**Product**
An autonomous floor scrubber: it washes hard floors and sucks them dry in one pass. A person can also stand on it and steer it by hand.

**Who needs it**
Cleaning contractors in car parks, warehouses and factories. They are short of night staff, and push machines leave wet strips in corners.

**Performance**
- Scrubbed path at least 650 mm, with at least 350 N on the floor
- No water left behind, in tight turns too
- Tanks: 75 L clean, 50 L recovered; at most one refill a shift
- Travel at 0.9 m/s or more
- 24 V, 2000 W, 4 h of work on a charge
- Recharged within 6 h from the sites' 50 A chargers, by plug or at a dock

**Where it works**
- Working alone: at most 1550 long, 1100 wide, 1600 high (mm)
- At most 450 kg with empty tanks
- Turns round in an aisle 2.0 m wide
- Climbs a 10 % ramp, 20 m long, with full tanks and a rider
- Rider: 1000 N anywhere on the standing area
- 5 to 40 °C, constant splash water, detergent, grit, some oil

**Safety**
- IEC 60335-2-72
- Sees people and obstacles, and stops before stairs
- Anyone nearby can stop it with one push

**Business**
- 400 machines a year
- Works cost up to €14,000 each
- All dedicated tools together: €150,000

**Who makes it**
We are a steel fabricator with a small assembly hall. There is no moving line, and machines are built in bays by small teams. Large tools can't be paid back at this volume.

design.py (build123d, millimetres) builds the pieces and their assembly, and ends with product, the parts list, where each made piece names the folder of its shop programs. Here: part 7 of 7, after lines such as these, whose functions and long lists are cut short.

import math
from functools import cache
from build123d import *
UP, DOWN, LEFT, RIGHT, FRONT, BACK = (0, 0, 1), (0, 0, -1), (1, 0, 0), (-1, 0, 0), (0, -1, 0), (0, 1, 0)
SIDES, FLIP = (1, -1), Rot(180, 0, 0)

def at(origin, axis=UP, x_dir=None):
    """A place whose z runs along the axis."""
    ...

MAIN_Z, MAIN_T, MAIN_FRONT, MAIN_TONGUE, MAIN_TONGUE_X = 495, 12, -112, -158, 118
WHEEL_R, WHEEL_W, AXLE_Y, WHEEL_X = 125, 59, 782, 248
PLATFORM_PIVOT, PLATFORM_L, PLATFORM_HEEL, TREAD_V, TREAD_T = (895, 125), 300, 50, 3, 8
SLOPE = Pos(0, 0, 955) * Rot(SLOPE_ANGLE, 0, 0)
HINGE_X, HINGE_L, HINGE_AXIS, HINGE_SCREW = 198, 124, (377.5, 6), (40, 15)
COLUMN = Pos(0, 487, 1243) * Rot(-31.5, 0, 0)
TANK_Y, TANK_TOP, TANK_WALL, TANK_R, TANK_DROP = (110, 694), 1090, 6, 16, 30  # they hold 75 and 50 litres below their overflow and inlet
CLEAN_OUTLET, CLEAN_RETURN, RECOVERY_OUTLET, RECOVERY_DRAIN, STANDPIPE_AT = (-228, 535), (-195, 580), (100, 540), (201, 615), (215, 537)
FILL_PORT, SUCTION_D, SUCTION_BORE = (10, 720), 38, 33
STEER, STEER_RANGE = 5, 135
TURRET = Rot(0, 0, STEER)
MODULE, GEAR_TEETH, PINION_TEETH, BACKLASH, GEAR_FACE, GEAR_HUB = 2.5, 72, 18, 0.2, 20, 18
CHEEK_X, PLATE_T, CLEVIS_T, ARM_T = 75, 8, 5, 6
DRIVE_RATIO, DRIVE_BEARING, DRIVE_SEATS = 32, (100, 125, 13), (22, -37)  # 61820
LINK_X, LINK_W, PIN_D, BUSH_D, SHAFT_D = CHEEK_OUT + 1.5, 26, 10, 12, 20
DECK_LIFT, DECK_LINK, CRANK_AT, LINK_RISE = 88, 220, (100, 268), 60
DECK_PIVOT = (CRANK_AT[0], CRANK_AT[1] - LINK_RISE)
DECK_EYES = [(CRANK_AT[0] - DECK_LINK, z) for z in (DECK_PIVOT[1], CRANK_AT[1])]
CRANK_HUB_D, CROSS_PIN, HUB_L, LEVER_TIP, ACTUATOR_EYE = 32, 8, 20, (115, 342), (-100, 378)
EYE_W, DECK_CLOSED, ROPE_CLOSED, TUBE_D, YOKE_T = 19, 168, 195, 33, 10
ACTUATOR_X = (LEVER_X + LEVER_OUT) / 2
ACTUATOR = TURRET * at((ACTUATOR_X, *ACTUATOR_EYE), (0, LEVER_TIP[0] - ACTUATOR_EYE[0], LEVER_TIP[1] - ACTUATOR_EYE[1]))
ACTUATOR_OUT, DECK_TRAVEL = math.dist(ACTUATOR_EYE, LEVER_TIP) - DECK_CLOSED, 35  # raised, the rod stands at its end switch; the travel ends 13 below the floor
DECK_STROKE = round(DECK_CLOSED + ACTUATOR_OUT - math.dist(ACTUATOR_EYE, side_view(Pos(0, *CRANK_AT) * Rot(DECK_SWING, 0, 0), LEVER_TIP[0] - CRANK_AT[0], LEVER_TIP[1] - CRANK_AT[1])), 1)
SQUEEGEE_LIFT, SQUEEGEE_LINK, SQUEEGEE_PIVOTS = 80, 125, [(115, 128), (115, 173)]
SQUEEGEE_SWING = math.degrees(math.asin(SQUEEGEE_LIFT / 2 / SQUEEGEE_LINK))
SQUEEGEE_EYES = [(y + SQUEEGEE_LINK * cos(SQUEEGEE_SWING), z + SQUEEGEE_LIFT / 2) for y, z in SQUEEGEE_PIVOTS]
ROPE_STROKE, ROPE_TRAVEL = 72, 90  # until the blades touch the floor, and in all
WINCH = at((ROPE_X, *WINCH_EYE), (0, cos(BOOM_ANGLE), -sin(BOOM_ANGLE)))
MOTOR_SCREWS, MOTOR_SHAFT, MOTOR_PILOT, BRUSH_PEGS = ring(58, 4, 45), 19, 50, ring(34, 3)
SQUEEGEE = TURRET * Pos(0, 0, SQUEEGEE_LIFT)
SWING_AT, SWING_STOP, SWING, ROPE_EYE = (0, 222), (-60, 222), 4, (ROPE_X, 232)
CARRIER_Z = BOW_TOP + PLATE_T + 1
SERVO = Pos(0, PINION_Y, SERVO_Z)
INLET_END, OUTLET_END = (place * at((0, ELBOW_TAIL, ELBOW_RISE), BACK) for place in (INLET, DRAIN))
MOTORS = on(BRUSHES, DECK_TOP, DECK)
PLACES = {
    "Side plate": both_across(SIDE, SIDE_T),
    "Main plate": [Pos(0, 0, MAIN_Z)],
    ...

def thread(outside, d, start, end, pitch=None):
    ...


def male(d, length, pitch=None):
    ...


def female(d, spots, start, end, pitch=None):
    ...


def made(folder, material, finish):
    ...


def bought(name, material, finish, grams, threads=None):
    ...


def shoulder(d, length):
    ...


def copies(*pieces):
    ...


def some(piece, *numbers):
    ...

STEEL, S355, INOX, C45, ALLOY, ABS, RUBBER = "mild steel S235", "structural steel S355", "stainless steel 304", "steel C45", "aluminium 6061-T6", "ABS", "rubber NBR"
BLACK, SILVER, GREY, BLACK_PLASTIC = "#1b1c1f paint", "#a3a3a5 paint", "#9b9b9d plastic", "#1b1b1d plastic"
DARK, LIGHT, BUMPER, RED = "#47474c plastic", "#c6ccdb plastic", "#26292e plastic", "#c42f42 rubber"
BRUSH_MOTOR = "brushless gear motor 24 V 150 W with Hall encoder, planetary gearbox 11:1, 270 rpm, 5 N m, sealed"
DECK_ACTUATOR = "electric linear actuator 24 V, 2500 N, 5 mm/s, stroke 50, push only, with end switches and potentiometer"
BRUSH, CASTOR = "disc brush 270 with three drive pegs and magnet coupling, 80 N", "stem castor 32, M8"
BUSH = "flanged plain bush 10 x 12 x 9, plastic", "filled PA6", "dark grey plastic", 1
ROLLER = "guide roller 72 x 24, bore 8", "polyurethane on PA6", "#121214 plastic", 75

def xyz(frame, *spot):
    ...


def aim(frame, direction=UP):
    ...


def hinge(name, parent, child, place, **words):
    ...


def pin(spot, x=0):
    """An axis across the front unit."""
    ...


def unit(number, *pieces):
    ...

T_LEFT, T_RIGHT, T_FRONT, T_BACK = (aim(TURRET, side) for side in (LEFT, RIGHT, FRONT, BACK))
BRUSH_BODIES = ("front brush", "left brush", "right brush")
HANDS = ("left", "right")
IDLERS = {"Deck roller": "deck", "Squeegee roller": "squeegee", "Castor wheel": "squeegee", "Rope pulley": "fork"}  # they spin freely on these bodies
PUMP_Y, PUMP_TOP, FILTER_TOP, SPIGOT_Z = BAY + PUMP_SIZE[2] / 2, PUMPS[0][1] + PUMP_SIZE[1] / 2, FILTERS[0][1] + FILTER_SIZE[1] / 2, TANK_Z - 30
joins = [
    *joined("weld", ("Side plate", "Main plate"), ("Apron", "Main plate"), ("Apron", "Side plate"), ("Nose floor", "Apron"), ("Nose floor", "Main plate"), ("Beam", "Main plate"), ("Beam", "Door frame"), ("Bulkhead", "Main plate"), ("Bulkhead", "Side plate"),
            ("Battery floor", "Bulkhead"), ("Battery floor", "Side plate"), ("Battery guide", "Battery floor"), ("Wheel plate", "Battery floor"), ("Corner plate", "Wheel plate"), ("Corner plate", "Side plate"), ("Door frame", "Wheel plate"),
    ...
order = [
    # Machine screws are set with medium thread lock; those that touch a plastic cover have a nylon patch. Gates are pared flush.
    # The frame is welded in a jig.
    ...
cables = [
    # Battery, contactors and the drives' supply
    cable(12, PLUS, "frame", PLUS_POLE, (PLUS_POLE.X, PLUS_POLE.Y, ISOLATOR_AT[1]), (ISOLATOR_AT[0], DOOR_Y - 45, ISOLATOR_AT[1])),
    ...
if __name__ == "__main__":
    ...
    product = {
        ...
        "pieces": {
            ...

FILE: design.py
            "Actuator bolt spacer": bought("spacer sleeve 10.5 x 18 x 17.5", "steel", "zinc steel", 23),
            "Actuator nut": {"bought": "ISO7040 M10"},
            "Tube clamp": bought("tube clamp block 33", "PP", BLACK_PLASTIC, 22),
            "Clamp screw": {"bought": "ISO4762 M6x100"},
            "Clamp sleeve": bought("spacer sleeve 6.4 x 10 x 38", "steel", "zinc steel", 14),
            "Clamp nut": {"bought": "ISO7040 M6"},
            "Deck actuator": bought(DECK_ACTUATOR, "aluminium", "aluminium", 520),
            "Deck actuator motor": bought(DECK_ACTUATOR, "steel", "aluminium", 330),
            "Deck actuator rod": bought(DECK_ACTUATOR, "stainless steel", "chrome", 230),
            "Actuator pin": shoulder(10, 70),
            "Inner pin spacer": bought("spacer sleeve 10.2 x 18 x 27", "acetal", "black plastic", 7),
            "Outer pin spacer": bought("spacer sleeve 10.2 x 18 x 2", "acetal", "black plastic", 0.5),
            "Crank shaft": made("crank_shaft", C45, "zinc steel"),
            "Crank bush": bought("flanged plain bush 20 x 23 x 9, plastic", "filled PA6", "dark grey plastic", 2),
            "Crank arm": made("crank_arm", STEEL, SILVER),
            "Crank hub": made("crank_hub", STEEL, SILVER),
            "Crank lever": made("crank_lever", STEEL, SILVER),
            "Crank pin": bought("slotted spring pin ISO 8752 8 x 32, heavy duty", "spring steel", "zinc steel", 7),
            "Lever pin": shoulder(10, 40),
            "Lever washer": {"bought": "ISO7089 M10"},
            "Lever pin nut": {"bought": "ISO7040 M8"},
            "Crank arm bush": bought(*BUSH),
            "Deck link": made("deck_link", STEEL, SILVER),
            "Deck link bush": bought(*BUSH),
            "Fork pin": shoulder(10, 10),
            "Fork pin nut": {"bought": "ISO4035 M8"},
            "Deck pin": shoulder(10, 10),
            "Deck pin nut": {"bought": "ISO4035 M8"},
            "Deck plate": made("deck_plate", INOX, "stainless steel"),
            "Deck band": made("deck_band", INOX, "stainless steel"),
            "Bumper rail": made("bumper_rail", INOX, "stainless steel"),
            "Brush guard": made("brush_guard", INOX, "stainless steel"),
            "Rim screw": {"bought": "ISO7380 M5x8"},
            "Rim nut": {"bought": "ISO4032 M5"},
            "Deck bracket": made("deck_bracket", INOX, "stainless steel"),
            "Hood stay": made("hood_stay", INOX, "stainless steel"),
            "Brush motor": bought(BRUSH_MOTOR, "aluminium and steel", "#b9bcc4 paint", 4300, female(6, MOTOR_SCREWS, 0, 10)),
            "Brush motor shaft": bought(BRUSH_MOTOR, "stainless steel", "ground steel", 130),
            "Brush motor screw": {"bought": "ISO4762 M6x18"},
            "Brush hub": made("brush_hub", "stainless steel 430", "stainless steel"),
            "Hub set screw": {"bought": "ISO4026 M6x10"},
            "Brush disc": bought(BRUSH, "PP with magnets", "#8e9094 plastic", 720),
            "Brush bristles": bought(BRUSH, "PP bristle", "#16181c plastic", 380),
            "Water nozzle": bought("push-in fitting for tube 6, M8", "stainless steel", "stainless steel", 16, male(8, 8)),
            "Water manifold": bought("water manifold, one push-in inlet 10 and three outlets 6", "acetal", "white plastic", 50),
            "Bumper switch": bought("air-wave switch for a bumper tube, 24 V, normally closed, IP65", "PA6", BLACK_PLASTIC, 60),
            "Manifold screw": {"bought": "ISO4762 M4x10"},
            "Bristle skirt": bought("strip brush 44 high, 640 long", "PP bristle", "#111214 plastic", 90),
            "Splash flap": made("splash_flap", RUBBER, RED),
            "Flap strap": made("flap_strap", INOX, "stainless steel"),
            "Skirt screw": {"bought": "ISO7380 M5x8"},
            "Flap screw": {"bought": "ISO7380 M5x10"},
            "Centre bumper": made("centre_bumper", ABS, "#26272a plastic"),
            "Left bumper": made("left_bumper", ABS, BUMPER),
            "Right bumper": made("right_bumper", ABS, BUMPER),
            "Left bumper end": made("left_bumper_end", ABS, BUMPER),
            "Right bumper end": made("right_bumper_end", ABS, BUMPER),
            "Bumper screw": {"bought": "ISO7380 M5x10"},
            "Bumper sonar": bought("ultrasonic sensor 12 V, CAN, looped, snap-in 16", "ABS", "#0e0e10 plastic", 9),
            "Blanking plug": bought("hole plug 16", "PA6", "#3a3c40 plastic", 2),
            "Bumper eyelet": bought("oval eyelet 42 x 22, snap-in 12", "PA6", "#1a1a1c plastic", 4),
            "Cliff sensor": bought("infrared drop sensor 12 V, window toward the floor, range 300, IP67, snap-in 20, looped", "ABS", "#1a1a1c plastic", 10),
            "Deck roller": bought(*ROLLER),
            "Roller washer": bought("thrust washer 8.4 x 16 x 1.2", "acetal", "black plastic", 0.25),
            "Deck roller pin": shoulder(8, 30),
            "Wing roller pin": shoulder(8, 25),
            "Deck roller nut": {"bought": "ISO4032 M6"},
            "Wing": made("wing", INOX, "stainless steel"),
            "Wing screw": {"bought": "ISO4762 M6x14"},
            "Hood post": made("hood_post", "stainless steel 303", "stainless steel"),
            "Hood post screw": {"bought": "ISO7380 M6x16"},
            "Deck hood": made("deck_hood", ABS, "#242426 plastic"),
            "Hood washer": bought("large washer ISO 7093 M6", "stainless steel", "stainless steel", 3),
            "Hood screw": {"bought": "ISO7380 M6x12"},
            "Squeegee link": made("squeegee_link", STEEL, SILVER),
            "Squeegee link bush": bought(*BUSH),
            "Carrier base": made("carrier_base", INOX, "stainless steel"),
            "Carrier cheek": made("carrier_cheek", INOX, "stainless steel"),
            "Carrier pin": shoulder(10, 10),
            "Carrier pin nut": {"bought": "ISO4035 M8"},
            "Swing bush": bought(*BUSH),
            "Rope eye": bought("eye bolt M6", "stainless steel", "stainless steel", 20, male(6, PLATE_T)),
            "Swing plate": made("swing_plate", INOX, "stainless steel"),
            "Swing pin": shoulder(10, 10),
            "Swing pin nut": {"bought": "ISO4035 M8"},
            "Star knob": bought("star knob 40, M8x20 stud, DIN 6336", "PA6 and steel", BLACK_PLASTIC, 30, male(8, 20)),
            "Knob nut": bought("hexagon weld nut DIN 929 M8", INOX, "stainless steel", 6, female(8, [(0, 0)], 0, 6.5)),
            "Squeegee beam": made("squeegee_beam", INOX, "stainless steel"),

            "Front rib": made("front_rib", INOX, "stainless steel"),
            "Rear rib": made("rear_rib", INOX, "stainless steel"),
            "Suction spigot": made("suction_spigot", INOX, "stainless steel"),
            "Beam screw": {"bought": "ISO4762 M6x6"},
            "Front blade": made("front_blade", RUBBER, RED),
            "Rear blade": made("rear_blade", RUBBER, RED),
            "End seal": made("end_seal", RUBBER, RED),
            "Front strap": made("front_strap", INOX, "stainless steel"),
            "Rear strap": made("rear_strap", INOX, "stainless steel"),
            "Blade screw": {"bought": "ISO7380 M5x10"},
            "Castor fork": bought(CASTOR, "stainless steel", "stainless steel", 55, [thread(True, 8, (0, 0, 0), (0, 0, 18))]),
            "Castor wheel": bought(CASTOR, "polyurethane", "#45464a rubber", 14),
            "Castor nut": {"bought": "ISO4035 M8"},
            "Roller foot": made("roller_foot", "stainless steel 303", "stainless steel"),
            "Roller post": made("roller_post", "stainless steel 303", "stainless steel"),
            "Post screw": {"bought": "ISO7380 M6x14"},
            "Post buffer": bought("rubber buffer sleeve 36, bore 16", "rubber NR", "black rubber", 28),
            "Squeegee roller": bought(*ROLLER),
            "Squeegee roller pin": shoulder(8, 25),
            "Tip roller nut": {"bought": "ISO4032 M6"},
        },
        "bodies": {
            "frame": [],
            "left wheel": [*some("Wheel bearing outer", 1, 2), "Rear wheel-1", "Rear tyre-1", "Wheel cap-1"],
            "right wheel": [*some("Wheel bearing outer", 3, 4), "Rear wheel-2", "Rear tyre-2", "Wheel cap-2"],
            "platform": copies("Platform cheek", "Platform tread", "Platform mat", "Platform bush", "Pedal", "Pedal screw") + ["Small grommet-1"],
            "squeegee": copies("Swing plate", "Swing pin", "Swing pin nut", "Star knob", "Knob nut", "Squeegee beam", "Front rib", "Rear rib", "Suction spigot", "Beam screw", "End seal", "Front blade", "Rear blade",
                "Front strap", "Rear strap", "Blade screw", "Castor fork", "Castor nut", "Roller foot", "Roller post", "Post screw", "Post buffer", "Squeegee roller pin",
                "Tip roller nut") + ["Hose cuff-4"],
            "lid": copies("Lid", "Lid pull", "Lid magnet", "Lid catch", "Hinge leaf", "Hinge tab", "Lid screw", "Hinge washer"),
            "hand wheel": copies("Column bearing inner", "Column spacer", "Column drag ring", "Column shaft", "Column key", "Hand wheel", "Hand wheel washer", "Hand wheel screw", "Hand wheel cap",
                "Encoder magnet screw"),
            "deck": copies("Deck pin", "Deck pin nut", "Deck plate", "Deck band", "Bumper rail", "Brush guard", "Deck bracket", "Hood stay", "Brush motor", "Brush motor screw", "Water nozzle",
                "Water manifold", "Bumper switch", "Manifold screw", "Bristle skirt", "Splash flap", "Flap strap", "Skirt screw", "Flap screw", "Centre bumper", "Left bumper",
                "Right bumper", "Left bumper end", "Right bumper end", "Bumper screw", "Bumper sonar", "Blanking plug", "Bumper eyelet", "Cliff sensor", "Rim screw", "Rim nut", "Roller washer", "Deck roller pin",
                "Wing roller pin", "Deck roller nut", "Wing", "Wing screw", "Hood post", "Hood post screw", "Deck hood", "Hood washer", "Hood screw") + [*some("Small grommet", 2, 3)],
            "fork": copies("Swivel bearing cone", "Swivel spindle", "Swivel liner", "Gear key", "Steering gear", "Spindle nut", "Swivel dish", "Dish rim", "Dish screw", "Fork top", "Spindle screw", "Fork cheek", "Fork front",
                "Fork grommet", "Fork rear", "Spot arm", "Actuator bracket", "Drive housing", "Drive stub", "Drive stator", "Drive brake", "Drive encoder", "Drive bearing inner",
                "Drive shim", "Drive screw", "Junction box", "Junction screw", "Scanner bracket", "Scanner bracket screw", "Sensor pod", "Scanner bezel", "Pod screw", "Floor scanner", "Scanner window", "Scanner screw",
                "Spot lamp", "Spot lens", "Spot screw", "Boom", "Boom foot", "Pulley plate", "Hose guide", "Boom screw", "Pulley pin", "Rope keeper", "Squeegee actuator", "Squeegee actuator motor", "Actuator bolt",
                "Actuator bolt spacer", "Actuator nut", "Tube clamp", "Clamp screw", "Clamp sleeve", "Clamp nut", "Actuator pin", "Inner pin spacer", "Outer pin spacer", "Crank bush",
                "Fork pin", "Fork pin nut") + ["Steering stop-3", "Stop post-3", "Stop screw-3"],
            "pinion": copies("Steering shaft", "Steering pinion", "Pinion washer", "Pinion screw"),
            "drive rotor": copies("Drive rotor"),
            "drive wheel": copies("Drive gear set", "Drive bearing outer", "Drive seal", "Drive hub", "Drive tyre"),
            "squeegee rod": copies("Squeegee actuator rod"),
            "deck actuator": copies("Deck actuator", "Deck actuator motor"),
            "deck rod": copies("Deck actuator rod"),
            "crank": copies("Crank shaft", "Crank arm", "Crank hub", "Crank lever", "Crank pin", "Lever pin", "Lever washer", "Lever pin nut", "Crank arm bush"),
            "left deck link": ["Deck link-1", *some("Deck link bush", 1, 2)],
            "right deck link": ["Deck link-2", *some("Deck link bush", 3, 4)],
            "front brush": ["Brush motor shaft-1", "Brush hub-1", "Hub set screw-1", "Brush disc-1", "Brush bristles-1"],
            "left brush": ["Brush motor shaft-2", "Brush hub-2", "Hub set screw-2", "Brush disc-2", "Brush bristles-2"],
            "right brush": ["Brush motor shaft-3", "Brush hub-3", "Hub set screw-3", "Brush disc-3", "Brush bristles-3"],
            "left lower link": ["Squeegee link-1", *some("Squeegee link bush", 1, 2)],
            "right lower link": ["Squeegee link-2", *some("Squeegee link bush", 3, 4)],
            "left upper link": ["Squeegee link-3", *some("Squeegee link bush", 5, 6)],
            "right upper link": ["Squeegee link-4", *some("Squeegee link bush", 7, 8)],
            "carrier": copies("Carrier base", "Carrier cheek", "Carrier pin", "Carrier pin nut", "Swing bush", "Rope eye"),
            **{copy.lower(): [copy] for copy in copies(*IDLERS)},
        },
        "joins": joins,
        "joints": [
            hinge("steering", "frame", "fork", Pos(0, 0, MAIN_Z), range=[-STEER_RANGE - STEER, STEER_RANGE - STEER]),
            hinge("steering pinion", "frame", "pinion", SERVO),
            hinge("drive wheel", "fork", "drive wheel", pin((0, WHEEL_R))),
            hinge("drive rotor", "fork", "drive rotor", pin((0, WHEEL_R))),
            *(hinge(f"{side} wheel", "frame", f"{side} wheel", at((s * WHEEL_X, AXLE_Y, WHEEL_R), LEFT)) for s, side in zip(SIDES, HANDS)),
            hinge("deck actuator", "fork", "deck actuator", pin(ACTUATOR_EYE, ACTUATOR_X)),
            # The rod only pushes: once the brushes are down the nut runs on, and the deck floats on its 44 kg
            {"name": "deck lift", "type": "slide", "on": "deck actuator", "moves": "deck rod", "at": xyz(ACTUATOR, 0, 0, DECK_CLOSED), "axis": aim(ACTUATOR), "range": [-DECK_TRAVEL, 0]},
            hinge("crank", "fork", "crank", pin(CRANK_AT)),
            hinge("deck", "crank", "deck", pin(DECK_EYES[1])),
            *(hinge(f"{hand} deck link", "fork", f"{hand} deck link", pin(DECK_PIVOT, s * LINK_X)) for s, hand in zip(SIDES, HANDS)),
            *(hinge(body, "deck", body, motor) for body, motor in zip(BRUSH_BODIES, MOTORS)),
            {"name": "squeegee lift", "type": "slide", "on": "fork", "moves": "squeegee rod", "at": xyz(TURRET * WINCH, 0, 0, ROPE_CLOSED), "axis": aim(TURRET * WINCH), "range": [0, ROPE_TRAVEL]},
            *(hinge(f"{hand} {level} link", "fork", f"{hand} {level} link", pin(pivot, s * LINK_X)) for level, pivot in zip(("lower", "upper"), SQUEEGEE_PIVOTS) for s, hand in zip(SIDES, HANDS)),
            hinge("carrier", "left lower link", "carrier", pin(SQUEEGEE_EYES[0], LINK_X)),
            hinge("squeegee swing", "carrier", "squeegee", SQUEEGEE * Pos(*SWING_AT, CARRIER_Z), range=[-SWING, SWING], holds_by="load"),
            *(hinge(copy.lower(), body, copy.lower(), place) for piece, body in IDLERS.items() for copy, place in zip(copies(piece), PLACES[piece])),
            hinge("hand wheel", "frame", "hand wheel", COLUMN, holds_by=["Column drag ring-1", "Column housing-1"]),  # its encoder commands the steering servo
            hinge("lid", "frame", "lid", SLOPE * at((0, *HINGE_AXIS), RIGHT), range=[0, 65], holds_by=["Hinge leaf-1", "Hinge base-1"]),
            hinge("platform", "frame", "platform", at((0, *PLATFORM_PIVOT), RIGHT), range=[0, 90], holds_by="hand"),  # a magnet holds it up, and a rod bears it when down
        ],
        "stops": [
            {"joint": "platform", "at": 90, "between": ["Platform cheek-1", "Platform rod-2"]},
            {"joint": "platform", "at": 0, "between": ["Platform tread-1", "Platform catch-1"]},
            {"joint": "lid", "at": 0, "between": ["Lid-1", "Side plate-1"]},
            *({"joint": "squeegee swing", "at": s * SWING, "between": ["Swing pin-2", "Carrier base-1"]} for s in SIDES),
        ],
        "loops": [
            {"between": ["deck rod", "crank"], "at": xyz(TURRET, ACTUATOR_X, *LEVER_TIP), "axis": T_LEFT},
            *({"between": [f"{hand} deck link", "deck"], "at": xyz(TURRET, s * LINK_X, *DECK_EYES[0]), "axis": T_LEFT} for s, hand in zip(SIDES, HANDS)),
            *({"between": [f"{hand} upper link", "carrier"], "at": xyz(TURRET, s * LINK_X, *SQUEEGEE_EYES[1]), "axis": T_LEFT} for s, hand in zip(SIDES, HANDS)),
            {"between": ["right lower link", "carrier"], "at": xyz(TURRET, -LINK_X, *SQUEEGEE_EYES[0]), "axis": T_LEFT},
        ],
        "couples": [
            {"follows": "steering pinion", "drive": "steering", "ratio": -GEAR_TEETH / PINION_TEETH, "between": ["Steering pinion-1", "Steering gear-1"]},
            {"follows": "drive rotor", "drive": "drive wheel", "ratio": DRIVE_RATIO, "between": ["Drive rotor-1", "Drive gear set-1"], "unit": True},
            # The rope only pulls: it goes slack once the squeegee stands on its castors
            {"follows": "carrier", "drive": "squeegee lift", "ratio": 2 * SQUEEGEE_SWING / ROPE_STROKE, "cable": True},
        ],
        "rolls": {"along": list(FRONT), "wheels": [["drive wheel", "Drive tyre-1"], ["left wheel", "Rear tyre-1"], ["right wheel", "Rear tyre-2"]], "driven_by": "drive wheel"},
        "drives": [  # the two actuators have no brake, their screws lock themselves
            {"joint": "steering", "by": ["Steering gearbox-1", "Steering shaft-1"], "rated": 120, "peak": 170, "speed": 60, "brake": True},
            {"joint": "drive wheel", "by": ["Drive stator-1", "Drive rotor-1"], "rated": 58, "peak": 140, "speed": 504, "brake": True},
            {"joint": "deck lift", "by": ["Deck actuator-1", "Deck actuator rod-1"], "rated": 2500, "peak": 3000, "speed": 5, "brake": True},
            {"joint": "squeegee lift", "by": ["Squeegee actuator-1", "Squeegee actuator rod-1"], "rated": 750, "peak": 900, "speed": 15, "brake": True},
            *({"joint": body, "by": unit(k + 1, "Brush motor", "Brush motor shaft"), "rated": 5, "peak": 12, "speed": 1620} for k, body in enumerate(BRUSH_BODIES)),
        ],
        "cables": cables,
        "order": order,
        "show": [
            {"move": {"deck lift": -DECK_STROKE, "squeegee lift": ROPE_STROKE, "steering": -STEER}, "seconds": 1.5},
            {"move": {"drive wheel": 300, "front brush": 1080, "left brush": -1080, "right brush": 1080}, "seconds": 2, "steady": True},
            {"move": {"steering": 85, "hand wheel": 180, "front brush": 1800, "left brush": -1800, "right brush": 1800}, "seconds": 1.5},
            {"move": {"steering": -60, "hand wheel": -120, "front brush": 2520, "left brush": -2520, "right brush": 2520}, "seconds": 1.5},
        ],
        "carries": [{"on": ["Tank tray-1"], "newtons": 1230}],  # 75 litres of clean water and 50 of dirty
        "spec": {"size": [1410, 962, 1417], "grams": 403000, "volts": 24, "watts": 2000, "run_hours": 4,
                 "flows": [{"of": "air", "bar": 0.2, "in": xyz(INLET_END, 0, 0, -5), "out": [*STANDPIPE_AT, SPIGOT_Z + 5], "bore": 30},
                           {"of": "water", "bar": 0.05, "in": [FILL_PORT[0], TANK_Y[0] - 25, FILL_PORT[1]], "out": [*CLEAN_OUTLET, SPIGOT_Z + 5], "bore": 6}],
                 "loads": [{"joint": "platform", "newtons": 1000}]},  # the rider
    }
